We build welding cells for makers of hydraulic cylinders and pipework, who now weld long barrels by hand.
We need an arc welding robot on a linear floor track, with a positioner that holds the work in front of it.

1. Work: round barrels and pipes 1.1 to 4.5 m long, up to 220 mm across and 100 kg. They are turned without end, and welded anywhere along their length when level.
2. Work up to 1.5 m long is also welded tilted, up to 40° either way. Customers' halls have a pit under the work, 6.5 m long, 1 m wide and 1.5 m deep.
3. The arm carries 15 kg, centred 80 mm in front of an ISO 9409-1-50-4-M6 tool face.
4. The torch returns to a taught point within 0.3 mm.
5. The robot travels along its track at 0.6 m/s or more.
6. Floor space is 7.5 x 3.5 m, pit included, without the arm's own sweep, cabinet and power source. Nothing may rise above 4 m, where the crane passes.
7. The crane loads from the front, which stays free.
8. Mass is at most 6 t without wire and work.
9. Welding uses 1.2 mm wire at up to 350 A, from 250 kg drums 520 mm across and 735 mm high.
10. Supply is 400 V three-phase and 6 bar air. If either fails, nothing may run away and the work stays held.
11. Use is indoors, in spatter and grinding dust, two shifts a day.
12. We sell 40 a year, as a middle-priced product: cost matters, but not before uptime.

We are a machine builder with sheet and plate cutting, bending, welding, turning, milling to about a metre, gear hobbing, printing and painting. The laser takes three-metre sheets. Foundries, moulders, forges, platers and the usual component dealers supply us.

**Design reasoning**

**Tilting the work decides the layout**

Tilting a beam end to end needs a bearing at its middle. So a stand 1080 mm wide and 1720 mm high sits behind the beam, between work and track. An arm standing on a floor carriage would have that stand in its way just where short work is welded. A portal would reach over it, but needs a second rail in front of the pit. With the pit the depth is already 3.44 m, so any rail bed in front of it passes the 3.5 m limit, and it blocks the crane's side.

The arm therefore hangs from a C-shaped column on one track behind the stand. Its axis lies 1510 mm in front of the column's face, which leaves over 300 mm between the carriage and the stand's sloping back. The mounting face is 3040 mm up.

**Reaching both ends of a 4.5 m barrel**

The carriage travels 4400 mm. On the right, a barrel centred on the beam ends 700 mm beyond it. With links of 630 and 873 mm and a shoulder 240 mm off axis 1, the wrist reaches 1743 mm. With the torch pointing down on the barrel it still reaches about 1.6 m sideways.

**An overhanging column that must not nod**

Arm and payload, 250 kg, hang 1.19 m beyond the throat's corner: 250 x 9.81 x 1.19 = 2.9 kN m. The boom is a 500 x 285 mm box of 12 mm S235 with a section modulus of 1.8 million mm³, so this load, with about 1 kN m more when the arm stretches forward, causes about 2 MPa. Stiffness sets the box, not strength.

The arm also hangs 1575 mm in front of the front rail. Over 500 mm between rails it lifts the rear one with 250 x 9.81 x 1.575 / 0.5 = 7.7 kN. Wheels on a flat track would lift off, so four size 45 profile-rail blocks hold both ways, and the sleepers are anchored to the floor.

**A rack without play**

The 4.9 N m motor, a 20:1 planetary gearbox and a pinion of 42 mm pitch radius give 4.9 x 20 / 0.042 = 2330 N, or 2190 N after losses. At 700 mm/s its 1.5 kW still give about 2000 N. Fixed centres would need backlash to survive the rack's run-out. Instead the drive plate rocks on a bronze bush, and a spring presses the pinion in: 580 N x 285 / 150 = 1100 N. The teeth part with 2190 x tan 20° = 800 N. At the 5500 N peak they part with 2000 N, so the pinion lifts until a second bush stops it at about 0.5 mm. This stays open: before release the controller must hold the track's force under 1100 / tan 20° = 3000 N, or a stronger spring must go in.

**Straight seats on six-metre weldments**

Bed, stand and beam may be 3 mm out of true after welding, and our mills take a metre. Sending every bed out for milling costs transport and waiting. We mould the seats against a levelled master instead, in 4 mm of steel-filled epoxy. The screws load it with an estimated 20 MPa, of 160.

**A beam that dips into the pit**

The swing axis is 1200 mm up and the beam 5920 mm long. At 45° a beam of constant depth would come within 20 mm of the pit's floor. Ours tapers from 330 mm at the middle to 130 mm at the ends, and its lowest corner stops 1.34 m below the hall floor.

Headstock and tailstock stand on slides, pushed by hand and indexed every 100 mm; the tailstock's 125 mm quill covers the pitch. Powered slides would add two drives for a move made only at set-up. Whoever pushes them stands at the edge of a 1.5 m deep pit, of which the beam and its slides need, with play, a strip 590 mm wide. Plates on the hall's floor close the rest: 310 mm in front, 100 mm behind and 250 mm at each end. Those behind and at the ends are 8 mm thick and anchored. One person, 1500 N at an end plate's edge, causes 1500 x 250 / 2670 = 140 MPa, even if only 250 mm of its width carries it. In front of the pit only 60 mm of floor belong to the cell, too little for anchors that hold a cantilever. So the front plates just lie on 50 mm of it, and their other side hangs on a 120 x 60 x 5 mm tube that spans the pit. One person at its middle causes 1500 x 6500 / 4 / 49 000 = 50 MPa and bends it by 14 mm; plates and tube themselves add about 23 MPa. The tube also keeps feet out of the strip that stays open. The level beam lies over this strip, so nobody goes in while the beam is tilted. The plates go in last, and are welded on site into a frame with the stand's floor plate; only the one in front of the stand is screwed on. Until then the pit is fenced off. At 45° headstock and work, about 270 kg, pull with 270 x 9.81 x 0.71 = 1900 N. Two spring-applied rail brakes hold 3000 N, and the index pin takes the quill's thrust.

The swing gearmotor gives 7000 N m. At 45° the beam and slides, an estimated 850 kg hanging 0.6 m below the axis, take 850 x 9.81 x 0.6 x 0.71 = 3550 N m of it. Headstock and work, the same 270 kg as above, set 2 m off centre would take 5300 N m with the beam level, so short work belongs near the middle. At 45° and 1.1 m off, the most that tilted work needs, both add up to 3550 + 270 x 9.81 x 1.1 x 0.71 = 5600 N m.

**Torque, axis by axis**

| Axis | Needs | Has, rated |
|---|---|---|
| 1 | no weight; about 130 kg m² (estimate) | 915 N m, full speed in 0.5 s |
| 2 | payload 15 x 9.81 x 1.69 = 250, arm about 500 (estimate) | 930 N m |
| 3 | payload 15 x 9.81 x 1.06 = 156, forearm about 125 (estimate) | 410 N m |
| 4 | 15 x 9.81 x 0.185 = 27 | 52 N m |
| 5 | 27, plus the head's own weight | 33 N m |
| 6 | none with the load centred; 12 if it sits 80 mm off axis | 13 N m |

Axis 2 shows the chain: 9.3 N m x 65/31 x 59 = 1150 N m, about 930 after losses, behind a 980 N m reducer. Axes 1 to 3 use hollow cycloidal reducers with their own main bearings. The motor sits beside each axis and drives through a spur pair, which frees the centre for cables. The wheels are 42CrMo4 at 300 HB, hobbed last, so no quench distorts them. The price is a flank stress estimated at 690 MPa, of 770.

The two wrist motors reach back into the arm tube and drive through mitre gears and belts, which keeps the wrist's fork 120 mm wide.

**Castings for the arm, plate for the rest**

Turret, upper arm, elbow housing and arm tube are hollow, with bosses on several sides. At 40 a year, sand-cast A356 with 3 mm of machining stock beats milling them from solid and needs no costly dies. The base is ductile iron. Wrist fork and head are small and full of bearing seats, so they are milled from 6061. Column, stand and beam are cut, bent and welded S235; the carriage is one milled plate of it. Motors, reducers, rails, torch, wire feeder, chuck and tailstock are bought.

**Cables through the middle**

An energy chain feeds the carriage. From the column, power and signal lines pass through hollow axes 1 to 4. Welding current takes six 16 mm² cores, 350 / 96 = 3.6 A/mm², and passes axis 1 with gas and coolant. There 780 mm of free length takes ±170°, or 220° per metre. Axis 3 leaves only 225 mm for ±140°, or 620° per metre, so only thin flexible wires go there. The wire drum rides on a shelf on the column.

**Assembly and service**

The bed is welded, levelled and moulded, then gets rails, rack, carriage, drive and column. The arm is built on the bench from turret to wrist, its harness drawn in, and then bolted up under a levelled pad on two pins. The wrist unplugs behind the elbow housing. Zero holes across the joints take a pin gauge after a motor change.

**Check against the brief**

1. Work: met, except for the 45 mm that the chuck's jaws grip; open ends wider than the 66 mm live centre would slip over it, so stepped plugs with a centre hole, turned to the customer's bores, must come with each cell. To weld the gripped end, the barrel is turned end for end, which costs a second lift; whether that suits the buyer is still to be asked. 970 to 5170 mm between chuck and centre, 250 mm across, 120 kg.
2. Tilt: ±45° and pit depth met. Arm clearance on tilted work is to be tested. Long work is welded level only, and the controller locks the swing level for all work over 1.5 m: the headstock's cables stand out about 40 mm over the plates behind the beam, and would catch on them at 45° with its slide more than 1.3 m off the middle. Work up to 1.5 m needs it at most 1.1 m off. But nothing senses yet where this slide stands, so a position switch on the beam must also block the tilt beyond 1.3 m.
3. Payload and tool face: met on the torques above; the arm's own weight is an estimate.
4. Return within 0.3 mm: to be tested.
5. Track speed: met, 0.7 m/s.
6. Floor space: met, about 7.1 x 3.49 m, if the pit begins at the edge of the stand's floor plate. Height: the column is 3.37 m and a tilted headstock reaches 3.52 m. The arm itself could be driven above 4 m, where the crane passes, so this is met only with a safety-rated limit in the controller, which reads safety-rated encoders. It stops arm and torch at 3.9 m, and above 3.3 m it allows them 250 mm/s, from which a stop within 0.2 s takes 50 mm. Whether the 600 mm between suffice for a stop from full speed is to be tested on the first cell.
7. Free front: met, with the robot parked at the left end of its track while the crane loads, because its boom reaches over the work. A safety proximity switch on the end stop proves it there, as it sees the carriage only in the last 40 mm of its travel. When loading is called for, the controller levels the beam, as a tilted one leaves the pit open. The stop circuit waits for this switch and for the swing's encoder to show the beam level, takes the torque off track, arm, swing and chuck, and only then lights the lamp that lets the loaders in. It gives the torque back when they have left and pressed the reset button, which is outside on the cabinet. Nothing yet stops the cell if someone walks in without the lamp: a light curtain or scanner must guard the open front, and its place is to be settled with the buyer.
8. Mass: not shown. 5.4 t of the 6 t allowed is mostly estimated, too close for a verdict; the pieces' masses are to be summed from the model, and the first cell weighed.
9. Wire, drum and current: provided for; heating at 350 A is to be tested.
10. Failure: every driven axis has a spring brake, the slides have rail brakes, and check valves and a rod lock hold the quill. To be tested on the first cell.
11. Dust and two shifts: missed. The guide blocks have scrapers, but the guards stand beside the rails and do not cover them. Roll-up covers must close both rails; where their cassettes fit beside the buffers, and how much travel they cost, is to be worked out. The rack and the beam's rails, which lie under the arc, are open too and need covers of their own. The life of the wires in axis 3 is the main doubt otherwise, and is to be tested.
12. Price: not costed; suppliers' prices and our own hours must be added up before release.

The model that follows is still without the covers for rails and rack, the stepped plugs, the headstock's position switch and the safeguard at the front. We release no cell until they are in.

design.py (build123d, millimetres) builds the pieces and their assembly, and ends with product, the parts list, where each made piece names the folder of its shop programs. Its other words: bodies: what moves as one, the first standing still; joins: how the copies of a body hold; joints: a tree, each at 0 in the pose drawn; stops: copies that meet at the end of a range; couples: gears, screws, belts and cables; cables: drawn only; order: each copy with the way it comes from, and how far; show: about six seconds of the product at work; stands: false if it is held, hung or bolted down; mounted: what a wall, door or bench holds; yearly: how many are made in a year; spec: the ratings, loads, sizes and flows of such a product; drives: what moves each axis; tools: tool points with their payload; harnesses: wires and cables with their ends, holds and runs, cut to length. Part 1 of 7:

FILE: design.py
"""Six-axis arc welding robot, hung from a C column on a floor track, with its beam positioner."""

import functools
import math
from bisect import bisect
from contextlib import contextmanager
from itertools import accumulate
from types import SimpleNamespace as Sizes

from build123d import *


# ============================================================================ sizes

CENTRE = [(0, 0)]


def ring(pcd, count, start=None):
    """Places on a pitch circle; without a start angle they straddle the X axis."""
    start = 180 / count if start is None else start
    return [polar(pcd / 2, start + k * 360 / count) for k in range(count)]


def polar(radius, angle, x=0, y=0):
    return x + radius * math.cos(math.radians(angle)), y + radius * math.sin(math.radians(angle))


def corners(dx, dy, x=0, y=0):
    return [(x + i * dx / 2, y + j * dy / 2) for i, j in ((-1, -1), (1, -1), (1, 1), (-1, 1))]


def shifted(places, x, y):
    return [(px + x, py + y) for px, py in places]


def row(pitch, count, x=0, y=0):
    return [(x + pitch * (k - (count - 1) / 2), y) for k in range(count)]


# ISO metric screws: coarse pitch, ISO 273 clearance, ISO 4762 head and key, counterbore, ISO 7380 head and key
PITCH = {3: 0.5, 4: 0.7, 5: 0.8, 6: 1, 8: 1.25, 10: 1.5, 12: 1.75, 16: 2, 20: 2.5}
CLEAR = {3: 3.4, 4: 4.5, 5: 5.5, 6: 6.6, 8: 9, 10: 11, 12: 13.5, 16: 17.5, 20: 22}
CAP_HEAD = {3: (5.5, 2.5), 4: (7, 3), 5: (8.5, 4), 6: (10, 5), 8: (13, 6), 10: (16, 8), 12: (18, 10), 16: (24, 14), 20: (30, 17)}
SINK = {3: 6.5, 4: 7.5, 5: 9.5, 6: 11, 8: 15, 10: 18, 12: 21, 16: 32}
BUTTON_HEAD = {3: (5.7, 2), 4: (7.6, 2.5), 5: (9.5, 3), 6: (10.5, 4), 8: (14, 5)}
COUNTERSUNK_HEAD = {5: (11.2, 3)}  # ISO 10642
STOCK = 3  # machining stock on castings
SKIM = 2  # milled off a seat
# Bed, stand and beam stay up to 3 out of true after welding, and no mill here takes them. So their seats are not cut but moulded: a levelled master, coated
# with release agent, is held over the blasted steel, and the gap is injected with steel-filled epoxy. The screws load it with 20 MPa at most, of 160
BEDDING = 4
REAM = 0.2  # left in a drilled hole for the reamer
WASHER = {10: (10.5, 20, 2), 12: (13, 24, 2.5)}  # ISO 7089, 300 HV
GAUGE = Sizes(d=5, deep=8, pin=8)  # zero holes: a pair across each arm joint takes a two-pin gauge, track and swing take one pin through both parts
SLIP = 0.04  # a pilot's clearance, off the shaft
BONDED = 0.03  # play of seats that take retaining compound
FLOATING = 0.02  # play of a seat in which a bearing's outer ring slides (G6)
BEARING_FIT = 0.009  # a ground seat's oversize under a bearing (8 m5, 60 k5)
SET_SCREW = 4  # length, ISO 4026
O_RING = Sizes(case=2.5, case_gap=2, motor=2, motor_gap=1.5)  # cords, squeezed by 20 and 25 %
LEAD_IN, SEAL_LEAD_IN = 0.5, 1
EDGE_BREAK = 0.3  # at 45 degrees, on the cut edges of the large plates that a hand meets

# ---- the arm's axes
MOUNT_Z = 3040
SHOULDER_OUT, SHOULDER_UP = 240, 600
UPPER_ARM = 630
ELBOW_OFFSET, FOREARM = 200, 850
FLANGE_OUT, WIRE_TIP = 105, 400
LOAD_CENTRE = 80  # of the rated payload, from the flange
JOINT_FACE = 120  # output faces of axes 2 and 3, from the arm's middle plane
POSE = {1: -84, 2: 92, 3: -123, 4: 0, 5: -59, 6: 180}  # from the upright arm with a level forearm
LIMITS = {1: (-170, 170), 2: (-90, 125), 3: (-210, 70), 4: (-180, 180), 5: (-135, 135), 6: (-300, 300)}

# ---- servomotors with brake and absolute encoder (IEC 60072 square flanges, DIN 748 shaft ends)
MOTOR_130 = Sizes(name="Motor 130", side=130, corner=82, pilot=110, pcd=145, m=8, ear=12, shaft=24, reach=36, key=(8, 3), centre=8, length=225, kg=11.5, text="2.9 kW 9.3 N m")
MOTOR_100 = Sizes(name="Motor 100", side=100, corner=66, pilot=95, pcd=115, m=6, ear=10, shaft=19, reach=28, key=(6, 2.5), centre=6, length=195, kg=5.8, text="1.5 kW 4.9 N m")
MOTOR_60 = Sizes(name="Motor 60", side=60, corner=40, pilot=50, pcd=70, m=5, ear=7, shaft=14, reach=30, key=None, length=112, kg=1.7, text="400 W 1.27 N m")
MOTOR_40 = Sizes(name="Motor 40", side=40, corner=27, pilot=30, pcd=46, m=3, ear=5, shaft=8, reach=24, key=None, length=150, kg=1, text="450 W 0.6 N m")
MOTOR_PILOT = 2.5
SHAFT_END = Sizes(shoulder=3, step=6, hub=14, wider=4, washer=(8, 3), screw=16)  # a keyed shaft's shoulder, and the pinion that a screw in its DIN 332 centre draws against it
SOCKET = Sizes(d=17, out=14, back=16)  # M17 socket on the encoder cap
WRIST_SOCKET = Sizes(side=26, t=3, screws=corners(20, 20), d=17, hole=17.5, reach=17)  # M17 flange socket
ENCODER_SOCKET = Sizes(side=32, t=3, screws=corners(25, 25), d=23, hole=20.5, reach=24)  # M23 flange socket

# ---- reducers: z = 0 is the output face, the input lies toward +z; case and output as (d, z0, z1); screw rings as (pcd, count, thread)
CYCLO_L = Sizes(name="Large reducer", case=[(296, 8, 48), (250, 48, 70)], flange=0, output=[(190, 0, 60)], case_screws=(272, 12, 10), sunk=11, output_screws=(140, 8, 12),
                shaft=76, hollow=52, end=82, wheel_screws=(64, 6, 5), recess=(70, 4), kg=(9.5, 9, 1.3), text="hollow cycloidal reducer 59:1, 980 N m, with angular-contact main bearings")
CYCLO_1 = Sizes(**{**vars(CYCLO_L), **dict(name="Axis 1 reducer", shaft=101, hollow=77, wheel_screws=(89, 6, 5), recess=(95, 4), kg=(9.3, 7.8, 1.8),
                                           text="wide-bore hollow cycloidal reducer 51:1, 980 N m, with angular-contact main bearings")})
CYCLO_S = Sizes(name="Elbow reducer", case=[(186, 6, 36), (150, 36, 56)], flange=0, output=[(124, 0, 47)], case_screws=(169, 12, 6), sunk=7, output_screws=(96, 8, 10),
                shaft=62, hollow=42, end=68, wheel_screws=(52, 6, 4), recess=(58, 4), kg=(4.2, 3.2, 0.7), text="hollow cycloidal reducer 59:1, 412 N m, with angular-contact main bearings")
WAVE_4 = Sizes(name="Axis 4 gear", case=[(166, 11, 21), (128, 21, 52)], flange=0, output=[(140, 0, 10), (104, 10, 43)], case_screws=(154, 12, 5), sunk=0, output_screws=(130, 8, 5),
               shaft=48, hollow=36, end=58, wheel_screws=(42, 6, 3), recess=(56, 3), kg=(1.7, 1.5, 0.3), text="hollow strain wave gear size 32, 30:1, 54 N m, with crossed-roller bearing")
WAVE_5 = Sizes(name="Axis 5 gear", case=[(70, 8, 23), (90, 23, 28)], flange=1, output=[(62, 0, 21)], case_screws=(80, 6, 4), sunk=0, output_screws=(46, 4, 5),
               shaft=8, hollow=0, end=41, wheel_screws=None, recess=None, kg=(0.36, 0.45, 0.014), text="oil-filled strain wave gear size 20, 80:1, 44 N m, with crossed-roller bearing")
WAVE_6 = Sizes(name="Axis 6 gear", case=[(60, 5, 11), (44, 11, 26)], flange=0, output=[(34, 0, 20)], case_screws=(52, 6, 3), sunk=0, output_screws=(21, 4, 5),
               shaft=11, hollow=0, end=39, wheel_screws=None, recess=None, kg=(0.18, 0.13, 0.03), text="strain wave gear size 14, 80:1, 13 N m, with crossed-roller bearing")
PLANET = Sizes(name="Track gearbox", case=[(110, 6, 96), (165, 96, 106), (134, 106, 133)], flange=1, output=[(60, 0, 80)], case_screws=(150, 6, 6), sunk=0, output_screws=(40, 4, 8),
               shaft=30, hollow=0, end=126, wheel_screws=None, recess=None, kg=(4.5, 1.7, 0.3), text="planetary gearbox 20:1, 150 N m, flange output")

OUTPUT_DOWEL = {CYCLO_1.name: 10, CYCLO_L.name: 10, CYCLO_S.name: 8, WAVE_5.name: 6, WAVE_6.name: 4}  # two on the screw circle
DIAMOND = Sizes(land=0.25, waist=0.7)  # of a diamond pin's nose, as shares of its diameter
DIAMOND_PINS = {4: (16, 8), 6: (16, 8), 8: (35, 15), 10: (35, 15), 12: (28, 14), 16: (60, 30)}  # by diameter: whole length and nose

# ---- pillars that the harness is tied to
POST = Sizes(name="Cable post", d=10, high=52, m=6, thread=8)
LONG_POST = Sizes(name="Long cable post", d=13, high=120, m=8, thread=12)
ELBOW_POST = Sizes(name="Elbow cable post", d=10, high=110, m=6, thread=8)
CLIP_SPACER = 40

# ---- spur stages ahead of the hollow reducers, in the reducer's frame with the motor on +x
STAGE_L = Sizes(gear=CYCLO_L, motor=MOTOR_130, name="Large", module=2, wheel=65, pinion=31, width=16, z=80, floor=104, deck=125, way=74, tube=(50, 45), seal=(62, 7), post=41, pillar=POST)
STAGE_1 = Sizes(**{**vars(STAGE_L), **dict(gear=CYCLO_1, name="Axis 1", wheel=74, tube=(75, 70), seal=(90, 8), post=55, pillar=LONG_POST)})
STAGE_S = Sizes(gear=CYCLO_S, motor=MOTOR_100, name="Elbow", module=1.5, wheel=73, pinion=31, width=14, z=66, floor=86, deck=104, way=56, tube=(40, 34), seal=(52, 7), post=36, pillar=ELBOW_POST)
STAGE_4 = Sizes(gear=WAVE_4, motor=MOTOR_60, name="Axis 4", module=1, wheel=55, pinion=25, width=10, z=56, floor=70, floor_d=118, bearing=78, deck=90, tube=(34, 28), seal=(44, 7))
PINION_4 = Sizes(z=STAGE_4.z - 2, hub=20, m=4, screw_z=17, flat=0.45)
BACKLASH = 0.06  # of a module, each wheel
CLIP = Sizes(w=14, t=1.5, tab=7)  # DIN 3016
ROD = Sizes(m=12, thread=18, stub=15, nut=(18, 10.8), length=305, at=(33, 0))  # carries the wrist's harness to its plugs
TIE_BAR = Sizes(side=16, length=300, at=(800, 1250), boom=(24, 3235), clip=261)  # holds the beam's cables behind the swing axis, and the welding supply over axis 1

# ---- small things on the links
PLUG = Sizes(m=10, length=10)  # screw plugs, ISO 4026
MARK = Sizes(size=(70, 16, 2), screws=row(54, 2))  # index plates on upper arm and arm tube

# ---- base: z = 0 is its foot
BASE = Sizes(foot_d=490, rim=20, cone=40, body_d=336, neck_d=328, neck_z=152, top_d=292, top=176, face=172, deck=148, room_d=304, hole=76, edge=3, spot_d=176,
             box_x=-275, box_w=200, box_draft=1.2, window=(150, 84, 80), pcd=430, m=16, seat=22, earth=(-235, 60, 150), eyes=[polar(230, a) for a in (-120, -60, 60, 120)])
BASE_SCREWS = [polar(BASE.pcd / 2, a) for a in range(-135, 136, 30)]
BASE_DOWELS = Sizes(d=12, length=28, places=ring(BASE.pcd, 2))
TYPE_PLATE = Sizes(size=(50, 80, 1), x=-168, z=100, screws=[(0, -34), (0, 34)])
PANEL = Sizes(w=180, h=118, t=6, screws=corners(166, 104), cut=(86, 35), socket=(-28, -18), socket_screws=corners(103, 32, -28, -18), flange=4.5, encoders=(-40, 27), earth=(-5, 27), studs=corners(36, 60, 46, 0))
BOARD = Sizes(w=46, h=70, t=1.6, lift=10, holes=corners(36, 60))

# ---- turret, in the base's heights; rows: z, x0, x1, y0, y1, fullness
TURRET_ROWS = [(258, -150, 146, -146, 146, 2), (296, -212, 168, -142, 142, 2.5), (335, -229, 212, -128, 128, 3.2), (400, -227, 290, -110, 110, 4.2), (450, -212, 340, -105, 105, 5),
               (520, -146, 366, -104, 104, 5), (600, -58, 372, -104, 104, 5), (680, 34, 345, -102, 102, 5), (725, 118, 305, -92, 92, 5), (742, 184, 280, -78, 78, 5)]
STRUT_ROWS = [(0, -20, 20, -60, 100, 3.5, 0), (40, -30, 30, -60, 112, 3.5, 0), (200, -42, 42, -60, 113, 4, 0), (400, -66, 66, -60, 111, 4, 0)]
TURRET = Sizes(ring_d=322, ring_top=268, drum_d=324, drum_y=(-115, 113), wall=10, motor_angle=215, strut_from=(-205, 392), strut_angle=38,
               window=[(-165, 390, 5), (-5, 408, 14), (12, 505, 8)], panel=[(-172, 356, 8), (-45, 326, 60), (6, 331, 14), (20, 369, 30), (96, 432, 24), (72, 575, 8), (-165, 410, 8)],
               pocket=(88, 81), pocket_2=(90, 78), plate=(110, 76), plate_z=764, plate_screws=row(60, 2),
               feeder_pad=(-70, 400), feeder_y=-124, feeder_screws=corners(56, 56), outlet=(55, 376), outlet_x=-233, outlet_d=30, supply=(35, 640), supply_d=36, supply_way=60, clip=(28, 396), clip_pad=30, inlet_x=112, inlet_z=732,
               drain_z=255, plug_out=115)

# ---- upper arm: z is the distance from the arm's middle plane
ARM = Sizes(hub_d=(284, 216), waist=188, inner=116, outer=208, draft=5, edge=16, wall=9, face_wall=13, hub=140, mouth=(172, 136), pad=(200, 150), spot=(168, 130),
            hole=(56, 46), edge_break=2, post=((64, 0), (-49, 0)), earth=(0, 44), scoop_x=(165, 505), scoop_y=52, scoop=(17, 6), mark=(742, 90, 26), plug=(733, 170))
CAPS = [Sizes(d=200, pcd=186, dome=172), Sizes(d=164, pcd=150, dome=136)]
CAP = Sizes(rim=4, high=15, sunk=3, m=5, wall=3)

# ---- elbow housing: origin on axis 3, x along the forearm; rows: z, x0, x1, y0, y1, fullness
ELBOW_ROWS = [(-20, -95, 95, -95, 95, 5), (40, -109, 124, -97, 97, 5), (120, -128, 120, -99, 99, 5), (200, -136, 88, -99, 99, 5), (252, -136, 46, -93, 93, 5),
              (282, -136, 16, -70, 70, 5), (297, -136, 2, -54, 54, 5)]
CHIN_ROWS = [(30, -78, 78, -62, 170, 3), (110, -72, 72, -22, 170, 3), (190, -56, 56, 16, 170, 3), (222, -48, 48, 36, 170, 3), (238, -40, 40, 54, 170, 3)]  # x, y0, y1, z0, z1
ELBOW = Sizes(hub_d=210, hub_y=(-100, 113), wall=8, top=294, rear=-135, front=235, seat=221, snout_d=182, motor_angle=100, pocket=(72, 66), lid=(120, 88, -66), lid_screws=corners(96, 68),
              chin_z=82, chin_lid=(56, 40), chin_screws=row(42, 2), guide_pad=(-25, 215), guide_y=-103, guide_angle=-55, guide_screws=row(36, 2), way=(0, 162, 52), sockets=row(92, 2, 0, -25), post=(0, -7), rear_wall=15,
              side_y=(84, 99), side_m8=row(37, 3, 4, 191), side_m5=row(74, 2, -15, 218) + row(74, 2, 22, 164), chin_y=55, chin_holes=[(198, 86), (198, 104)],
              plugs=[(95, -90, 200), (128, -68, 105), (95, -91, 70)], plug_angles=(0, 0, 23))
REAR_COVER = Sizes(w=132, h=152, length=122, wall=3, z=203, edge=14, screws=corners(112, 132), foot=8)

# ---- arm tube and wrist: x along the forearm; the wrist's origin is its centre
TUBE_ROWS = [(246, -59, 59, -59, 59, 2), (330, -59, 59, -58, 58, 2.3), (480, -56, 56, -55, 55, 3.2), (650, -53, 53, -52, 52, 4.5), (688, -58, 58, -57, 57, 8), (715, -59, 59, -58, 58, 9)]
TUBE_ROOM = [(256, -51, 51, -51, 51, 2), (330, -52, 52, -51, 51, 2.3), (480, -49, 49, -48, 48, 3.2), (650, -46, 46, -45, 45, 4), (730, -46, 46, -45, 45, 4)]
TUBE = Sizes(start=ELBOW.seat + WAVE_4.case[0][2], end=712, flange=10, neck_d=120.5, hole=40, screws=corners(92, 92), dowel=(6, 16), dowels=[(50, 26), (-50, -26)],
             mark=(688, 55), plug=(690, -57, -16))
FORK = Sizes(d=124, w=120, high=80, rear=TUBE.end - FOREARM, flange=(14, 116), gap=64, bridge=-88, pocket=47, pocket_d=94, slot=30, motor_z=21, cover=2,
             cover_screws=[polar(53, 45), polar(53, -45), polar(53, 125)], tab=(-104, -14), tab_size=(12, 30, 1), tab_screws=[(0, -9), (0, 9)], caps=(18, 9))
HEAD = Sizes(d=120, w=62, front=50, way=24, gear_face=17, pilot=7, trunnion=28)
BELT = Sizes(length=276, pitch=3, teeth=20, wide=9, back=1.3, y=49, pulley_d=18.34)  # HTD 3M
IDLER = Sizes(d=18, along=65, push=6, throw=2, pocket=28, seat=7)  # its eccentric takes up 0.3 to 1.2 of belt
MITRE = Sizes(teeth=20, module=1, mount=21, hub=16, toe=7.8, way=22, screw_z=17, plug=6, play=0.015, tip=8, shoulder=11, shim=(14, 1))
MITRE_KEY = Sizes(side=2, length=8, sunk=1.2, z=15.5)  # DIN 6885 A
BEARING_628, BEARING_6812, BEARING_6001 = (8, 24, 8), (60, 78, 10), (12, 28, 8)
CROSS_X = -105.5  # of the motors' cross shafts
BELT_SPAN = math.hypot(CROSS_X, FORK.motor_z)
MITRE_SEAT = MITRE.mount + MITRE.shim[1]  # from a gear's apex to the shoulder of its shaft
FLANGE = Sizes(d=63, pcd=50, m=6, pilot=31.5, dowel=6, thick=9, neck=40, floor=12, lip=3)  # ISO 9409-1-50-4-M6

# ---- torch, from the flange's face
SENSOR = Sizes(d=74, high=62, hub=61, seat=8, room=(68, 19), stem=14, ball=(26, 28), tilt=7, lug=(8, 26, 80), screws=[(50, 0), (68, 0)])
TORCH = Sizes(offset=125, d=36, holder=20, eye=58, nut=(50, 72), sleeve=(35, 110), neck=18, bend=35, bend_r=90, nozzle=(26, 78), stickout=16)
FEEDER = Sizes(size=(300, 200, 170), at=(-225, 565), angle=42, plate=6, screws=corners(230, 228))
GUIDE = Sizes(w=64, t=4, foot=64, out=42, centre=90, ring=(85, 30), tab=10, screws=[(-62, -20), (-62, 20)], ball=70, sleeve=(52, 140), bore=44, tilt=15, hose=28)
CONDUIT = Sizes(d=39, bore=30, bend=48, run=22, screws=row(62, 2), flange=4, plate=6, overhang=70)

# ---- track, about its middle; the front beam lies at -y
TRACK = Sizes(x=700, y=1825, length=6000, travel=(-1500, 2900), beam=(200, 160, 8, 16), beam_y=275, floor=60, end=640, window=(-12, 260, 75))
SLEEPER = Sizes(size=(140, 1260, 30), pitch=980, count=7, y=175, screws=[(-35, -590), (-35, 590)], anchors=[(35, -590), (35, 590)])
SEAT = Sizes(size=(5900, 120, 20), y=225, rail_y=250, rack_y=177.5, shoulder=8, zero=(500, 1626))
RAIL_45 = Sizes(w=45, h=38, length=5500, screws=row(105, 53), m=12, sunk=17, block=(139, 86, 70), under=9.5, block_screws=corners(60, 60), block_m=10, block_thread=17)  # ISO 12090 size 45, narrow block
RACK = Sizes(module=3, teeth=108, side=29, pitch_line=26, hole_y=11, ahead=170, screws=8, dowel=(8, 40), dowel_in=34, lengths=5)  # stock lengths, butted
STOP = Sizes(x=2790, size=(40, 70, 140), buffer=(70, 70), z=332)
PARKING = Sizes(plate=(180, 60, 12), screws=[(20, -15), (20, 15)], at=150, d=12, gap=3, high=50, lead=200)  # a switch over the carriage's edge, on the rear end stop at the left
GUARD = Sizes(length=2950, x=1480, z=(178, 300), top=76, t=2, screw_z=190, screws=row(1200, 3))
TROUGH = Sizes(length=1958, x=730, y=2405, w=280, h=60, t=2, screw_y=-126)
CHAIN = Sizes(w=234, h=84, room=(200, 56), r=200, link=91, separators=(-66, -29, 29, 66), bend_x=1990, upper=1550, lower=2300, ear=134, foot=-TROUGH.t, comb=40)
COMB = Sizes(length=30, tooth=12, pitch=20, t=4, separator=2.5)  # each line is tied to a tooth at its chain's end
CARRIAGE = Sizes(size=(1040, 820, 40), y=1860, z=312, slot=2, block_x=430, sunk=17, earth_x=20, eyes=corners(960, 200, 0, 1890))
DRIVE = Sizes(x=-640, teeth=28, width=30, face_z=276, plate=(-740, -380, 1618, 1865), t=20, screws=[(-490, 1660), (-490, 1830), (-410, 1745)], lever=(-520, -470, 1965), spring_y=1945,
              spring=(16, 3.2, 48, 40), block=(90, 30, 25), block_screws=row(60, 2), seat=5)
DRIVE_BUSH = Sizes(d=24, flange=(34, 6), room=25)  # the drive plate rocks about the first, on the rack's pitch line; the others hold it down and end its swing
EARTH = Sizes(screw=(6, 10), washer=(11, 6.4, 0.7), lug=1, spot=40)  # serrated washer DIN 6798 A under a ring lug
CHAIN_ARM = Sizes(x=435, w=130, y=(2140, 2225, 2560), t=10, bend=14, screws=row(80, 2, 435, 2165))

# ---- column: its outline as (y, z)
COLUMN = Sizes(w=500, t=12, foot_z=382, front=1510, knee=2520, throat=(1190, 3080), nose=-325, nose_z=3100, brow=-65, hood=95, top=3365, crown=1500, shoulder=(2030, 2690), heel=2165,
               bend=25, eye=(2395, 175), side_holes=[(1830, 1940, 50), (1826, 685, 50)], upper_hole=(1666, 2720, 70), back_hole=(-100, 240, 110), head_hole=(0, 560, 150), post=(28, 850), cleaner_hole=(150, 3190, 30), ribs=(900, 1750, 2500), rib=420, roof_hole=210)
FOOT = Sizes(size=(700, 760, 30), y=1860, screws=[(x, y) for x in (-305, 305) for y in (-300, 0, 300)], dowel=(16, 60), dowels=[(-305, 150), (305, -150)], earth=(60, 2205))
HEAD_PAD = Sizes(size=(490, 490, 36), hole=200, m=20, pitch=410, spacer=(50, 4), bar=(60, 30), raw=260, fixing=ring(230, 6))  # the spacers are faced to the gaps measured with the pad levelled
HOOD = Sizes(t=3, screws=corners(COLUMN.w - COLUMN.t, 90, 0, 25))
SIGN = Sizes(size=(290, 195, 2), z=1395, screws=row(80, 2, 0, 75))
SHELF = Sizes(size=(620, 600, 10), y=1850, top=980, gusset=(235, 100), gusset_y=(1565, 2065), rib=120, end=110, tab=(50, 50, 6))
DRUM = Sizes(across=520, corner=90, high=735, x=560, y=1850, cone=(530, 170, 315), mouth=(500, 20))
CLEANER = Sizes(x=-475, y=(-160, 80), z=3105, high=45, screws=row(90, 2), holder=(96, 265, 90), holder_x=-488)

# ---- positioner, about its swing axis
SWING = Sizes(x=1350, z=1200, limit=45)
FLOOR_PLATE = Sizes(size=(1500, 1110, 25), y=745)
# The pit begins at the floor plate's edge. Rear and end plates as (length, reach over the pit), with their land on the floor; the front ones lie on a lip of it and hang on a tube
PIT = Sizes(size=(6500, 1000), t=8, land=200, rear=(2500, 100), end=(590, 250), stand=(1490, 195), screws=row(500, 3, 0, 50), front=(2265, 360, 5), lip=50, bar=(60, 120, 5, 8), half=3400, anchor=75)
STAND = Sizes(base=(1200, 960, 20), base_y=770, screws=[(x, y) for x in (-570, 570) for y in (-420, 0, 420)], w=1080, eave=1390, ridge=(420, 1720), front=370, front_t=20, t=10, back=(1200, 835), cover=3,
              inlets=row(60, 2, 1050, 120), earth=(1000, 190), jacks=corners(1140, 740))
SWING_UNIT = Sizes(name="Swing gearmotor", d=560, length=150, spigot=(440, 8), out_d=380, nose=40, hollow=80, case_screws=(500, 12, 16), output_screws=(320, 12, 16), motor=(180, 180, 250), kg=(120, 70),
                   text="hollow cycloidal servo gearmotor 400 V 3.5 kW, 7000 N m, with main bearing, brake and encoder")
CHUCK_UNIT = Sizes(name="Chuck gearmotor", d=280, length=110, spigot=(200, 8), out_d=170, nose=34, hollow=40, case_screws=(240, 6, 10), output_screws=(133.4, 3, 12), motor=(160, 100, 135), kg=(24, 12),
                   text="cycloidal servo gearmotor 400 V 1 kW, 800 N m, with main bearing, welding-current slip ring, insulated motor flange, brake and encoder")
NOSE = Sizes(d=106.375, angle=7.125, high=14, button=(19, 6))  # short taper and drive button of DIN 55026 size 6
FACEPLATE = Sizes(d=1020, t=40, tongue=(500, 830), pilot=(240, 8), dowel=(16, 70), dowels=ring(SWING_UNIT.output_screws[0], 4, 0), zero=(0, 480), clip=(26, -300), earth=(-70, -400), rim=ring(940, 20))
SEAT_RING = Sizes(t=8, rim=20)  # welded under each flange of the swing gearmotor
CABLE_HOLE = 42  # in the stand and the cradle arm
CRADLE = Sizes(section=(400, 250, 10, 20), z=510, hole_at=60)
BEAM = Sizes(half=2960, y=-155, w=240, t=10, top=705, deck=690, belly=375, flat=480, tip=575, eye=(150, 190, 525), ledge=(5800, 50, 25), rail_z=675, shoulder=4, bar=(5560, 12, 20), bar_screws=row(200, 28))
CHANNEL = Sizes(start=1185, w=125, floor=646, t=4, tie=1330)  # sunk in the deck, so that the slides pass over their chains
INDEX = Sizes(pitch=100, count=22, hole=10.2, pin=(10, 10), stroke=12, m=20, barrel=(44, 54))  # a sprung pin locks a slide in a hole of the bar; the quill covers the pitch
RAIL_25 = Sizes(w=23, h=22, length=5780, screws=row(60, 96), m=6, sunk=9, block=(84, 48, 40), under=5.5, block_screws=corners(35, 35), block_m=6, block_thread=9)  # ISO 12090 size 25, narrow block
RAIL_BRAKE = Sizes(length=120, newtons=1500, nipple=(10, 30))  # one on each rail under a slide; headstock and work pull 1900 N at full swing
SLIDE = Sizes(size=(340, 440, 20), x=560, rail_y=150, block_x=120, travel=2133, upright=(294, 20), upright_x=-90, gusset=(200, 260, 10), clamp=(200, 35, 90), clamp_screws=row(150, 2),
              sunk=7, slot=1, buffer=(40, 50), stop_d=25)  # the guide blocks pass over the buffers
TABLE = Sizes(size=(720, 200, 40), screws=corners(600, 120), pitch=160, slot=(22, 10))  # leaves a finger's gap to the slides at their inner buffers
BEAM_CHAIN = Sizes(w=106, h=45, room=(90, 32), r=150, link=56, separators=(-24, 24), bend_x=-1365, upper=1170, lower=500, ear=75, foot=BEAM.deck - CHANNEL.floor, comb=0)
MOTOR_HOOD = Sizes(section=(150, 150, 4, 8), length=145, t=4)
WORK = Sizes(d=250, bore=210, chuck=(315, 95), jaw=(40, 45), tail=(140, 35), length=970)
QUILL = Sizes(d=70, length=250, back=110, nose=50, shank=(40, 60))  # drawn 110 out, of a stroke of 125

# ============================================================================ features

LOW = (Align.CENTER, Align.CENTER, Align.MIN)
HERE = Location()
SIDE = Rot(90, 0, 0)  # sketch in x and z, heights toward -y
END = Plane.YZ.location  # sketch in y and z, heights toward +x
FLIP = Rot(180, 0, 0)
UPRIGHT = Plane(origin=(0, 0, 0), x_dir=(0, 0, 1), z_dir=(0, 1, 0))  # rows that run up a link, parted at its middle plane


def boss(d, z0, z1, places=CENTRE, on=HERE, mode=Mode.ADD):
    with Locations(*[on * Pos(x, y, min(z0, z1)) for x, y in places]):
        Cylinder(d / 2, abs(z1 - z0), align=LOW, mode=mode)


def bore(d, z0, z1, places=CENTRE, on=HERE):
    boss(d, z0, z1, places, on, Mode.SUBTRACT)


def block(dx, dy, z0, z1, places=CENTRE, on=HERE, radius=0, draft=0, mode=Mode.ADD):
    """A rectangle from z0 to z1, with round corners and with draft that starts at z0."""
    with BuildSketch(Plane(on * Pos(0, 0, z0))) as plan:
        with Locations(*places):
            RectangleRounded(dx, dy, radius) if radius else Rectangle(dx, dy)
    if not draft:
        return extrude(plan.sketch, z1 - z0, mode=mode)
    less = abs(z1 - z0) * math.tan(math.radians(draft))
    with BuildSketch(Plane(on * Pos(0, 0, z1))) as top:
        with Locations(*places):
            RectangleRounded(dx - 2 * less, dy - 2 * less, radius - less)
    loft([plan.sketch, top.sketch], ruled=True, mode=mode)


def pocket(dx, dy, z0, z1, places=CENTRE, on=HERE, radius=0):
    block(dx, dy, z0, z1, places, on, radius, mode=Mode.SUBTRACT)


def outline(points):
    """A closed sketch through (x, y) or (x, y, corner radius)."""
    flat = [p[:2] for p in points]
    area = sum(a[0] * b[1] - a[1] * b[0] for a, b in zip(flat, flat[1:] + flat[:1]))
    with BuildSketch() as plan:
        Polygon(*(flat if area > 0 else flat[::-1]), align=None)
        for x, y, radius in (p for p in points if len(p) == 3):
            fillet(plan.vertices().sort_by_distance((x, y, 0))[0], radius)
    return plan.sketch


def oblong(a, ra, b, rb):
    """Two circles and their common tangents."""
    way = math.degrees(math.atan2(b[1] - a[1], b[0] - a[0]))
    off = math.degrees(math.acos((ra - rb) / math.dist(a, b)))
    with BuildSketch() as plan:
        with BuildLine():
            first = ThreePointArc(polar(ra, way + off, *a), polar(ra, way + 180, *a), polar(ra, way - off, *a))
            second = ThreePointArc(polar(rb, way - off, *b), polar(rb, way, *b), polar(rb, way + off, *b))
            Line(first @ 1, second @ 0)
            Line(second @ 1, first @ 0)
        make_face()
    return plan.sketch


def prism(sketch, z0, z1, on=HERE, mode=Mode.ADD):
    extrude(on * Pos(0, 0, z0) * sketch, z1 - z0, dir=Plane(on).z_dir, mode=mode)


def turned(profile, on=HERE, places=CENTRE, mode=Mode.ADD):
    """A body of revolution through (diameter, z) or (diameter, z, corner radius)."""
    half = Plane.XZ * outline([(p[0] / 2, *p[1:]) for p in profile])
    solid = revolve(half, Axis.Z, mode=Mode.PRIVATE)
    with Locations(*[on * Pos(x, y) for x, y in places]):
        add(solid, mode=mode)


def tap(m, z, depth, places=CENTRE, on=HERE):
    """Blind threads from the face at z; a negative depth goes down. The tap drill runs two pitches further."""
    way, core = math.copysign(1, depth), round(m - PITCH[m], 1)
    end = z + depth + way * 2 * PITCH[m]
    turned([(0, z), (m, z), (m, z + depth), (core, z + depth), (core, end), (0, end + way * 0.3 * core)], on, places, Mode.SUBTRACT)


def pin_hole(d, z, depth, places=CENTRE, on=HERE):
    """Blind reamed holes (H7) from the face at z; a negative depth goes down. They end in the drill's point."""
    way, core = math.copysign(1, depth), d - REAM
    end = z + depth + way * REAM / 2
    turned([(0, z), (d, z), (d, z + depth), (core, z + depth), (core, end), (0, end + way * 0.3 * core)], on, places, Mode.SUBTRACT)


def lead_in(d, z, size, places=CENTRE, on=HERE):
    """The chamfer at the mouth of a bore, in the face at z; a negative size goes down."""
    turned([(0, z), (d + 2 * abs(size), z), (d, z + size), (0, z + size)], on, places, Mode.SUBTRACT)


def is_sharp(edge, part):
    a, b = (face.normal_at(edge @ 0.5) for face in part.faces() if edge in face.edges())
    return a.dot(b) < 0.5


def break_edges(sheet, t):
    """Chamfers both rims of all that is cut so far in a flat or bent sheet of thickness t: its sharp edges, but for those that run through it."""
    chamfer([e for e in sheet.edges() if abs(e.length - t) > 0.01 and is_sharp(e, sheet.part)], EDGE_BREAK)


def zero_holes(*frames):
    for frame in frames:
        pin_hole(GAUGE.d, 1, -GAUGE.deep - 1, on=frame)


def plug_holes(*frames):
    for frame in frames:
        bore(PLUG.m, -PLUG.length - 5, 3, on=frame)


def sink(m, top, seat, bottom, places, on=HERE):
    """Clearance holes, counterbored from top down to the seat of the head."""
    bore(SINK[m], top, seat, places, on)
    bore(CLEAR[m], seat, bottom, places, on)


def fold(line, t, radius, width):
    """Bent sheet, width along y. The line (x, z) is its underside; the metal lies to the left of it."""
    points = [Vector(x, z) for x, z in line]
    ways = [(b - a).normalized() for a, b in zip(points, points[1:])]
    under, over = [], []
    for point, before, after in zip(points, ways[:1] + ways, ways + ways[-1:]):
        left = Vector(-before.Y - after.Y, before.X + after.X) * (t / (1 + before.dot(after)))
        turn = before.cross(after).Z
        radii = [(), ()] if abs(turn) < 1e-9 else [(radius + t,), (radius,)] if turn > 0 else [(radius,), (radius + t,)]
        under.append((point.X, point.Y, *radii[0]))
        over.append(((point + left).X, (point + left).Y, *radii[1]))
    prism(outline(under + over[::-1]), -width / 2, width / 2, SIDE)


def leg(line, k):
    """The frame of a bent sheet's leg k: on its underside at the corner where it starts, x along it, z through the metal."""
    (x0, z0), (x1, z1) = line[k], line[k + 1]
    return Pos(x0, 0, z0) * Rot(0, -math.degrees(math.atan2(z1 - z0, x1 - x0)), 0)


def teeth(module, count):
    """An involute spur gear of 20 degrees, with a tooth on +x."""
    pitch, alpha = module * count / 2, math.radians(20)
    base, tip, root = pitch * math.cos(alpha), pitch + module, pitch - 1.25 * module

    def half(r):
        phi = math.acos(min(base / r, 1))
        return math.degrees((math.pi / 2 - BACKLASH) / count + math.tan(alpha) - alpha - math.tan(phi) + phi)

    edges, start = [], max(base, root)
    for a in (k * 360 / count for k in range(count)):
        for s in (-1, 1):
            edges.append(Edge.make_three_point_arc(*[polar(r, a + s * half(r)) for r in (start, pitch, tip)]))
            if start > root:
                edges.append(Edge.make_line(polar(root, a + s * half(root)), polar(start, a + s * half(start))))
        edges.append(Edge.make_three_point_arc(*[polar(tip, a + s * half(tip)) for s in (-1, 0, 1)]))
        edges.append(Edge.make_line(polar(root, a + half(root)), polar(root, a + 360 / count - half(root))))
    return Face(Wire(edges))


def section(x, y0, y1, z0, z1, n, mid, slope):
    """The outline across X at x: y0 to y1 wide at height mid, z0 to z1 high; n is 2 for an ellipse, 6 for nearly square. Both halves lean in by the draft."""
    y, half, edges = (y0 + y1) / 2, (y1 - y0) / 2, []
    for high in (z1 - mid, z0 - mid):
        lean = min(slope * abs(high), 0.6 * half)
        turns = [k * math.pi / 400 for k in range(401)]
        rise = [abs(math.sin(t)) ** (2 / n) if 0 < k < 400 else 0 for k, t in enumerate(turns)]
        fine = [(y + (half - lean * r) * math.copysign(abs(math.cos(t)) ** (2 / n), math.cos(t)), mid + high * r) for t, r in zip(turns, rise)]
        run = [0, *accumulate(math.dist(a, b) for a, b in zip(fine, fine[1:]))]
        spots = [(bisect(run, s := run[-1] * k / 12) - 1, s) for k in range(1, 12)]
        between = [[u + (v - u) * (s - run[i]) / (run[i + 1] - run[i]) for u, v in zip(fine[i], fine[i + 1])] for i, s in spots]
        ways = [Vector(0, -lean, way * high).normalized() * (run[-1] / 12) for way in (1, -1)]
        edges.append(Edge.make_spline([Vector(x, *p) for p in (fine[0], *between, fine[-1])], ways, parameters=list(range(13)), scale=False))
    return Wire(edges)


def even(rows, count=24):
    """Rows at even steps, on curves that pass through the given ones and never overshoot them."""
    steps = [math.hypot(b[0] - a[0], max(abs(v - u) for u, v in zip(a[1:5], b[1:5]))) for a, b in zip(rows, rows[1:])]
    rates = [[(v - u) / h for u, v in zip(a, b)] for a, b, h in zip(rows, rows[1:], steps)]
    slopes = [rates[0], *([2 * p * q / (p + q) if p * q > 0 else 0 for p, q in zip(a, b)] for a, b in zip(rates, rates[1:])), rates[-1]]
    out = []
    for i in range(count):
        s, k = i * sum(steps) / (count - 1), 0
        while k < len(steps) - 1 and s > steps[k]:
            s, k = s - steps[k], k + 1
        t, h = s / steps[k], steps[k]
        out.append([(1 + 2 * t) * (1 - t) ** 2 * a + t * (1 - t) ** 2 * h * p + t * t * (3 - 2 * t) * b + t * t * (t - 1) * h * q for a, b, p, q in zip(rows[k], rows[k + 1], slopes[k], slopes[k + 1])])
    return out


def sculpt(rows, at=Plane.XY, wall=0, draft=1.5, mode=Mode.ADD):
    """A smooth loft along X through rows (x, y0, y1, z0, z1, n, mid); with wall, the room inside it."""
    rows = [(*r[:6], r[6] if len(r) > 6 else (r[3] + r[4]) / 2) for r in rows]

    def slope(table, k, i):
        a, b = table[max(k - 1, 0)], table[min(k + 1, len(table) - 1)]
        return (b[i] - a[i]) / (b[0] - a[0])

    rows = even([(r[0], *(r[i] + wall * math.hypot(1, slope(rows, k, i)) * (1 if i % 2 else -1) for i in range(1, 5)), *r[5:]) for k, r in enumerate(rows)])
    steep = [min(math.hypot(1, max(abs(slope(rows, k, 1)), abs(slope(rows, k, 2)))), 4) for k in range(len(rows))]
    add(Solid.make_loft([at * section(*r, math.tan(math.radians(draft)) * s) for r, s in zip(rows, steep)]), mode=mode)


def pad(d, z0, z1, places=CENTRE, on=HERE, mode=Mode.ADD):
    """A cast boss, d across at its top z1, with draft."""
    turned([(0, z0), (d + 0.14 * abs(z1 - z0), z0), (d, z1), (0, z1)], on, places, mode)


# ============================================================================ frames of the joints, each in the link that holds the reducer's case


def centres(stage):
    return stage.module * (stage.wheel + stage.pinion) / 2


def motor_screws(motor, x=0, y=0):
    return [polar(motor.pcd / 2, a, x, y) for a in (45, 135, 225, 315)]


def output_dowels(gear):
    return ring(gear.output_screws[0], 2)


def flat_place(frame, x=0):
    """Where a point on a joint frame's x axis lies in the link's side view."""
    point = (frame * Pos(x, 0, 0)).position
    return point.X, point.Z


JOINT_1 = Pos(0, 0, BASE.face) * Rot(0, 0, 180)
JOINT_2 = Pos(SHOULDER_OUT, JOINT_FACE, SHOULDER_UP) * SIDE * Rot(0, 0, TURRET.motor_angle)
JOINT_3 = Pos(0, JOINT_FACE, 0) * SIDE * Rot(0, 0, ELBOW.motor_angle)
JOINT_4 = Pos(TUBE.start, 0, ELBOW_OFFSET) * Rot(0, -90, 0)
JOINT_5 = Pos(0, HEAD.gear_face, 0) * Rot(-90, 0, 0)
JOINT_6 = Pos(HEAD.front + WAVE_6.case[0][2], 0, 0) * Rot(0, -90, 0)
REARWARD = Plane(origin=(0, 0, 0), x_dir=(0, -1, 0), z_dir=(-1, 0, 0)).location  # a face that looks toward -x
PANEL_FACE = Pos(BASE.box_x, 0, BASE.window[2]) * REARWARD
TYPE_FACE = Pos(TYPE_PLATE.x, BASE.box_w / 2 + STOCK, -STOCK) * Rot(BASE.box_draft - 90, 0, 0) * Pos(0, -TYPE_PLATE.z)
OUTLET_FACE = Pos(TURRET.outlet_x, *TURRET.outlet) * REARWARD
INLET_FACE = Pos(TURRET.inlet_x, 0, TURRET.inlet_z) * Rot(0, 0, 90)
PLATE_FACE = Pos(SHOULDER_OUT, 0, TURRET.plate_z) * Rot(0, 0, 90)
FEEDER_FACE = Pos(TURRET.feeder_pad[0], TURRET.feeder_y, TURRET.feeder_pad[1]) * SIDE
SUPPLY_FACE = Pos(TURRET.supply[0], TURRET.feeder_y, TURRET.supply[1]) * SIDE
CLIP_FACE = Pos(TURRET.clip[0], TURRET.feeder_y, TURRET.clip[1]) * SIDE
FEEDER_SEAT = Pos(FEEDER.at[0] - TURRET.feeder_pad[0], FEEDER.at[1] - TURRET.feeder_pad[1]) * Rot(0, 0, FEEDER.angle)
REAR_FACE = Pos(ELBOW.rear, 0, REAR_COVER.z) * REARWARD
LID_FACE = Pos(ELBOW.lid[2], 0, ELBOW.top)
CHIN_FACE = Pos(ELBOW.front, 0, ELBOW.chin_z) * END
GUIDE_FACE = Pos(ELBOW.guide_pad[0], ELBOW.guide_y, ELBOW.guide_pad[1]) * SIDE * Rot(0, 0, ELBOW.guide_angle)
HUBS = [(0, 0), (UPPER_ARM, 0)]
RADIAL = Rot(0, 90, 0)  # heights toward +x, for set screws
KEY_FLOOR = Pos(0, BEARING_628[0] / 2 - MITRE_KEY.sunk, MITRE_KEY.z) * Rot(-90, 0, 0) * Rot(0, 0, 90)  # in a mitre gear's frame
BELT_LINE = Rot(0, 0, math.degrees(math.atan2(FORK.motor_z, CROSS_X)))  # x runs from axis 5 to the cross shaft
CASE_5 = JOINT_5 * BELT_LINE  # the belt passes midway between two of the gear's screws
IDLER_AT = (IDLER.along, (BELT.pulley_d + IDLER.d) / 2 + BELT.back - IDLER.push)
IDLER_SCREW = BELT_LINE * Pos(IDLER_AT[0] + IDLER.throw, IDLER_AT[1])
FORK_SIDES = [SIDE, FLIP * SIDE]  # the cheek at -y with the axis 6 belt, and the one at +y with the axis 5 belt
FORK_PLUGS = [side * Pos(CROSS_X, 0, FORK.high / 2) for side in (HERE, FLIP)]  # grease fillers of the mitre gears
HEAD_PLUG = Pos(0, 0, HEAD.d / 2)
TURRET_PLUGS = [Pos(0, TURRET.ring_d / 2 - 1, TURRET.drain_z) * Rot(-90, 0, 0), Pos(SHOULDER_OUT + TURRET.plug_out, TURRET.drum_y[0], SHOULDER_UP) * SIDE]  # the first drains axis 1
ARM_PLUG = Pos(ARM.plug[0], 0, ARM.plug[1]) * END
ELBOW_PLUGS = [Pos(*at) * Rot(0, 0, angle) * SIDE for at, angle in zip(ELBOW.plugs, ELBOW.plug_angles)]  # the last stands square to the housing's round corner
TUBE_PLUG = Pos(*TUBE.plug) * SIDE
ARM_MARK = Pos(ARM.mark[0], 0, ARM.inner + ARM.mark[2] / 2) * END
TUBE_MARK = Pos(*TUBE.mark) * Rot(-90, 0, 0) * Rot(0, 0, 90)

# ============================================================================ the arm's castings


def gear_chamber(stage, on, mode):
    """The reducer's seat and the gear chamber as cast."""
    (flange_d, _, seat), (spigot_d, _, _) = stage.gear.case
    wide, narrow = flange_d - 2 * STOCK, spigot_d - 2 * STOCK
    turned([(0, -2), (wide + 2, -2), (wide - 2, seat - STOCK, 3), (narrow, seat - STOCK), (narrow - 4, stage.floor, 5), (0, stage.floor)], on, mode=mode)


def gear_wall(stage, on, d):
    """The metal round a gear chamber and under its motor, which the core leaves free."""
    top = stage.deck + STOCK
    turned([(0, -10), (d, -10), (d, top, 4), (0, top)], on, mode=Mode.SUBTRACT)
    wide, sleeve = 2 * stage.motor.corner + 2, stage.way + 18
    turned([(0, stage.z - 13), (sleeve, stage.z - 13, 8), (sleeve, stage.floor - 2, 5), (wide, stage.floor - 2, 5), (wide, top - 1, 2), (0, top - 1)], on, [(centres(stage), 0)], Mode.SUBTRACT)


def motor_opening(stage, on, radii):
    return oblong(flat_place(on, centres(stage)), radii[0], flat_place(on), radii[1])


def grease_plugs(stage):
    """Filler and vent."""
    return [polar(stage.post + 22, a) for a in (-75, 75)]


def gear_seat(stage, on):
    """All that is machined for a cycloidal reducer, its motor, seal, grease plug and cable post"""
    gear, motor, beside = stage.gear, stage.motor, [(centres(stage), 0)]
    (flange_d, _, seat), (spigot_d, _, length) = gear.case
    pcd, count, m = gear.case_screws
    bore(flange_d + 2, 0, seat, on=on)
    turned([(0, seat), (spigot_d + 2, seat), (spigot_d, seat + 1), (spigot_d, length + O_RING.case_gap), (0, length + O_RING.case_gap)], on, mode=Mode.SUBTRACT)
    tap(m, seat, 2.4 * m, ring(pcd, count), on)
    bore(2 * motor.corner + 4, stage.deck, stage.deck + 2 * STOCK, beside, on)
    bore(2 * stage.post + 24, stage.deck, stage.deck + 2 * STOCK, on=on)
    bore(motor.pilot, stage.deck - MOTOR_PILOT - O_RING.motor_gap, stage.deck, beside, on)
    lead_in(motor.pilot, stage.deck, -LEAD_IN, beside, on)
    bore(stage.way, stage.z - 4, stage.deck, beside, on)
    tap(motor.m, stage.deck, -15 if motor.m > 6 else -12, motor_screws(motor, centres(stage)), on)
    bore(stage.seal[0], stage.deck - stage.seal[1], stage.deck, on=on)
    lead_in(stage.seal[0], stage.deck, -SEAL_LEAD_IN, on=on)
    bore(stage.tube[0] + 3, stage.floor - 1, stage.deck, on=on)
    tap(stage.pillar.m, stage.deck, -stage.pillar.thread - 2, [(-stage.post, 0)], on)
    bore(10, stage.floor - 1, stage.deck + STOCK + 1, grease_plugs(stage), on)


@functools.cache
def base_skin():
    b = BASE
    with BuildPart() as skin:
        block(-b.box_x + 5.5, b.box_w + 6, -STOCK, b.neck_z, [((b.box_x - 5.5) / 2, 0)], radius=14, draft=b.box_draft)
        fillet(skin.edges().group_by(Axis.Z)[-1], 7)
        turned([(0, -STOCK), (b.foot_d, -STOCK), (b.foot_d - 2, b.rim, 5), (b.body_d, b.cone, 10), (b.neck_d, b.neck_z + 8, 8), (b.top_d + 1, b.top - 10, 3), (b.top_d, b.top + STOCK), (0, b.top + STOCK)])
    return skin.part


@functools.cache
def base_core():
    b, (w, h, z) = BASE, BASE.window
    with BuildPart() as core:
        turned([(0, -20), (b.room_d + 2, -20), (b.room_d - 4, b.deck - STOCK, 16), (0, b.deck - STOCK)])
        block(b.box_w - 28, 112, -14, -190, [(0, -2)], PANEL_FACE, radius=24)
        block(w, h, -20, 20, on=PANEL_FACE, radius=8)
    return core.part

def make_base():
    b = BASE
    with BuildPart() as base:
        add(base_skin())
        add(base_core(), mode=Mode.SUBTRACT)
        bore(2 * b.foot_d, -10, 0)
        bore(b.body_d, b.top, b.top + 10)
        pilot = CYCLO_1.output[0][0]
        turned([(0, b.face), (pilot, b.face), (pilot, b.top - 1), (pilot + 2, b.top), (0, b.top)], mode=Mode.SUBTRACT)
        bore(b.spot_d, b.deck - 10, b.deck)
        turned([(0, b.deck), (b.hole + 2 * b.edge, b.deck), (b.hole, b.deck + b.edge), (b.hole, b.face), (0, b.face)], mode=Mode.SUBTRACT)  # the cable way, its edge broken
        bore(CLEAR[12], b.deck, b.face, ring(*CYCLO_1.output_screws[:2]))
        sink(b.m, b.cone + 5, b.seat, 0, BASE_SCREWS)
        bore(8, 0, b.cone, b.eyes)  # for lifting eyes
        pocket(b.box_w + 40, 2 * b.top, 0, 20, on=PANEL_FACE)
        tap(5, 0, -9, PANEL.screws, PANEL_FACE)
        tap(3, 0, -7, TYPE_PLATE.screws, TYPE_FACE)
        tap(LONG_POST.m, b.deck, LONG_POST.thread + 2, [(STAGE_1.post, 0)])
        bore(OUTPUT_DOWEL[CYCLO_1.name], b.deck, b.face, output_dowels(CYCLO_1))
        pin_hole(BASE_DOWELS.d, 0, BASE_DOWELS.length / 2 + 1, BASE_DOWELS.places)
        bore(EARTH.spot, b.earth[2], b.top, [b.earth[:2]])
        tap(EARTH.screw[0], b.earth[2], -EARTH.screw[1], [b.earth[:2]])
        zero_holes(Pos(b.neck_d / 2 + 1, 0, b.deck - 10) * RADIAL)
    return base.part


@functools.cache
def turret_skin():
    t, foot = TURRET, BASE.face + CYCLO_L.case[0][2] - STOCK
    far, near = t.drum_y
    with BuildPart() as sunk:  # the panel round the window lies 3 deep
        extrude(SIDE * Pos(0, 0, -140) * outline(t.panel), 70, taper=3)
        sculpt(TURRET_ROWS, UPRIGHT, 3, mode=Mode.SUBTRACT)
    with BuildPart() as skin:
        sculpt(TURRET_ROWS, UPRIGHT)
        add(sunk.part, mode=Mode.SUBTRACT)
        turned([(0, foot), (t.ring_d, foot), (t.ring_d, t.ring_top, 14), (t.ring_d - 70, t.ring_top + 30), (0, t.ring_top + 30)], Rot(0, 0, 180))
        turned([(0, -near - STOCK), (t.drum_d - 6, -near - STOCK), (t.drum_d, 0), (t.drum_d - 6, -far, 22), (0, -far)], Pos(SHOULDER_OUT, 0, SHOULDER_UP) * SIDE * Rot(0, 0, t.motor_angle))
        sculpt(STRUT_ROWS, Plane(Pos(t.strut_from[0], 0, t.strut_from[1]) * Rot(0, -t.strut_angle, 0) * Rot(-90, 0, 0)))
        pad(92, 80, STOCK - t.feeder_y, [t.feeder_pad], SIDE)
        pad(t.supply_d + 18, 80, STOCK - t.feeder_y, [t.supply], SIDE)
        pad(t.clip_pad, 80, STOCK - t.feeder_y, [t.clip], SIDE)
        for reach in (t.plate[0] / 2 + 4, -t.plate[0] / 2 - 4):
            block(t.plate[1] + 14, 40, 0, reach, [(SHOULDER_OUT, t.plate_z - 16)], SIDE, radius=5, draft=2)
        for reach in (46, -46):
            block(48, 80, 0, reach, [(t.inlet_x + 6, t.inlet_z - 36)], SIDE, radius=5, draft=2)
        for reach in (14, -t.outlet[0] - 44):
            block(90, 66, 0, reach, [(t.outlet_x + 40, t.outlet[1])], SIDE, radius=7, draft=1.5)
        gear_chamber(STAGE_L, JOINT_2, Mode.SUBTRACT)
    return skin.part


@functools.cache
def turret_core():
    t, far = TURRET, -TURRET.drum_y[0]
    deck = BASE.face + STAGE_1.deck + STOCK
    with BuildPart() as core:
        sculpt(TURRET_ROWS[:-1], UPRIGHT, t.wall)
        turned([(0, 0), (t.drum_d - 24, 0), (t.drum_d - 28, far - 12, 14), (0, far - 12)], Pos(SHOULDER_OUT, 0, SHOULDER_UP) * SIDE * Rot(0, 0, t.motor_angle))
        prism(oblong((-centres(STAGE_1), 0), t.pocket[0], (0, 0), t.pocket[1]), deck - 10, t.inlet_z + 20)
        prism(motor_opening(STAGE_L, JOINT_2, t.pocket_2), 2, far + 25, SIDE)
        prism(outline(t.window), -70, -150, SIDE)
        pocket(700, 500, 200, deck)
        gear_wall(STAGE_L, JOINT_2, t.drum_d - 14)
    return core.part


def make_turret():
    t = TURRET
    with BuildPart() as turret:
        add(turret_skin())
        add(turret_core(), mode=Mode.SUBTRACT)
        gear_chamber(STAGE_1, JOINT_1, Mode.SUBTRACT)
        bore(t.ring_d + 20, 0, CYCLO_L.case[0][2], on=JOINT_1)
        bore(t.drum_d + 4, -10, JOINT_FACE - t.drum_y[1], on=JOINT_2)
        gear_seat(STAGE_1, JOINT_1)
        gear_seat(STAGE_L, JOINT_2)
        zero_holes(Pos(t.ring_d / 2, 0, t.ring_top - 30) * RADIAL, Pos(SHOULDER_OUT + t.drum_d / 2 - 1, t.drum_y[1] / 2, SHOULDER_UP) * RADIAL)
        plug_holes(*TURRET_PLUGS)
        bore(PLUG.m - PITCH[PLUG.m], -45, 0, on=TURRET_PLUGS[0])
        bore(100, 0, 10, on=FEEDER_FACE)
        bore(8, -32, 0, t.feeder_screws, FEEDER_FACE)
        pocket(130, 100, 0, 10, on=PLATE_FACE)
        tap(4, 0, -8, t.plate_screws, PLATE_FACE)
        pocket(110, 52, 0, 10, [(0, -5)], INLET_FACE)
        tap(6, 0, -12, CONDUIT.screws, INLET_FACE)
        pocket(240, 90, 0, 10, on=OUTLET_FACE)
        bore(t.outlet_d, -55, 0, on=OUTLET_FACE)
        bore(t.supply_d + 26, 0, 10, on=SUPPLY_FACE)
        bore(t.supply_d, -t.supply_way, 0, on=SUPPLY_FACE)
        bore(t.clip_pad + 8, 0, 10, on=CLIP_FACE)
        tap(POST.m, 0, -10, on=CLIP_FACE)
        tap(6, 0, -10, CONDUIT.screws, OUTLET_FACE)
    return turret.part


def arm_outline(inset=0):
    """The upper arm seen along its axes: two hubs joined by hollow flanks."""
    r0, r1 = (d / 2 for d in ARM.hub_d)
    low, high = 300, 20000
    for _ in range(50):  # the flank's radius that leaves the waist
        flank = (low + high) / 2
        x = ((flank + r0) ** 2 - (flank + r1) ** 2 + UPPER_ARM**2) / (2 * UPPER_ARM)
        y = math.sqrt((flank + r0) ** 2 - x**2)
        low, high = (flank, high) if y - flank < ARM.waist / 2 else (low, flank)
    a0, a1 = math.degrees(math.atan2(y, x)), math.degrees(math.atan2(y, x - UPPER_ARM))
    with BuildSketch() as plan:
        with BuildLine():
            ThreePointArc(*[polar(r0 - inset, a) for a in (a0, 180, -a0)])
            ThreePointArc(polar(r0 - inset, -a0), (x, flank + inset - y), polar(r1 - inset, -a1, UPPER_ARM))
            ThreePointArc(*[polar(r1 - inset, a, UPPER_ARM) for a in (-a1, 0, a1)])
            ThreePointArc(polar(r1 - inset, a1, UPPER_ARM), (x, y - flank - inset), polar(r0 - inset, a0))
        make_face()
    return plan.sketch


def arm_shell(inset, z0, z1, edge):
    with BuildPart() as shell:
        prism(arm_outline(inset), z0, z1)
        draft(shell.faces().filter_by(GeomType.CYLINDER), Plane.XY.offset(ARM.inner - STOCK), ARM.draft)
        fillet(shell.edges().group_by(Axis.Z)[-1], edge)
    return shell.part


@functools.cache
def upper_arm_skin():
    (x0, x1), (half, deep) = ARM.scoop_x, ARM.scoop
    radius = (half**2 + deep**2) / (2 * deep)
    with BuildPart() as skin:
        add(arm_shell(0, ARM.inner - STOCK, ARM.outer, ARM.edge))
        block(40, ARM.mark[1], ARM.inner - STOCK, ARM.inner + ARM.mark[2], [(ARM.mark[0] + STOCK - 20, 0)], radius=4, draft=2)
        with BuildSketch() as spindle:  # the two scoops beside the raised middle band
            with BuildLine():
                ThreePointArc((x0 - 20, radius - deep - 1.5), ((x0 + x1) / 2, radius), (x1 + 20, radius - deep - 1.5))
                Polyline((x1 + 20, radius - deep - 1.5), (x1 + 20, 0), (x0 - 20, 0), (x0 - 20, radius - deep - 1.5))
            make_face()
        scoop = revolve(spindle.sketch, Axis.X, mode=Mode.PRIVATE)
        with Locations(*[Pos(0, s * (ARM.scoop_y - 7), ARM.outer + radius - deep) * Rot(90, 0, 0) for s in (-1, 1)]):
            add(scoop, mode=Mode.SUBTRACT)
    return skin.part


@functools.cache
def upper_arm_core():
    with BuildPart() as core:
        add(arm_shell(ARM.wall, ARM.inner + ARM.wall, ARM.outer - ARM.face_wall, 8))
        fillet(core.edges().group_by(Axis.Z)[0], 5)
        for hub, pad_d, mouth in zip(HUBS, ARM.pad, ARM.mouth):
            turned([(0, ARM.inner), (pad_d + 20, ARM.inner), (pad_d - 24, ARM.hub + STOCK, 4), (0, ARM.hub + STOCK)], places=[hub], mode=Mode.SUBTRACT)
            boss(mouth, ARM.hub + 20, ARM.outer + 20, [hub])
    return core.part


def arm_posts():
    return [(hub[0] + x, y) for hub, (x, y) in zip(HUBS, ARM.post)]


def cap_screws(k):
    return ring(CAPS[k].pcd, 3, 180 * k)
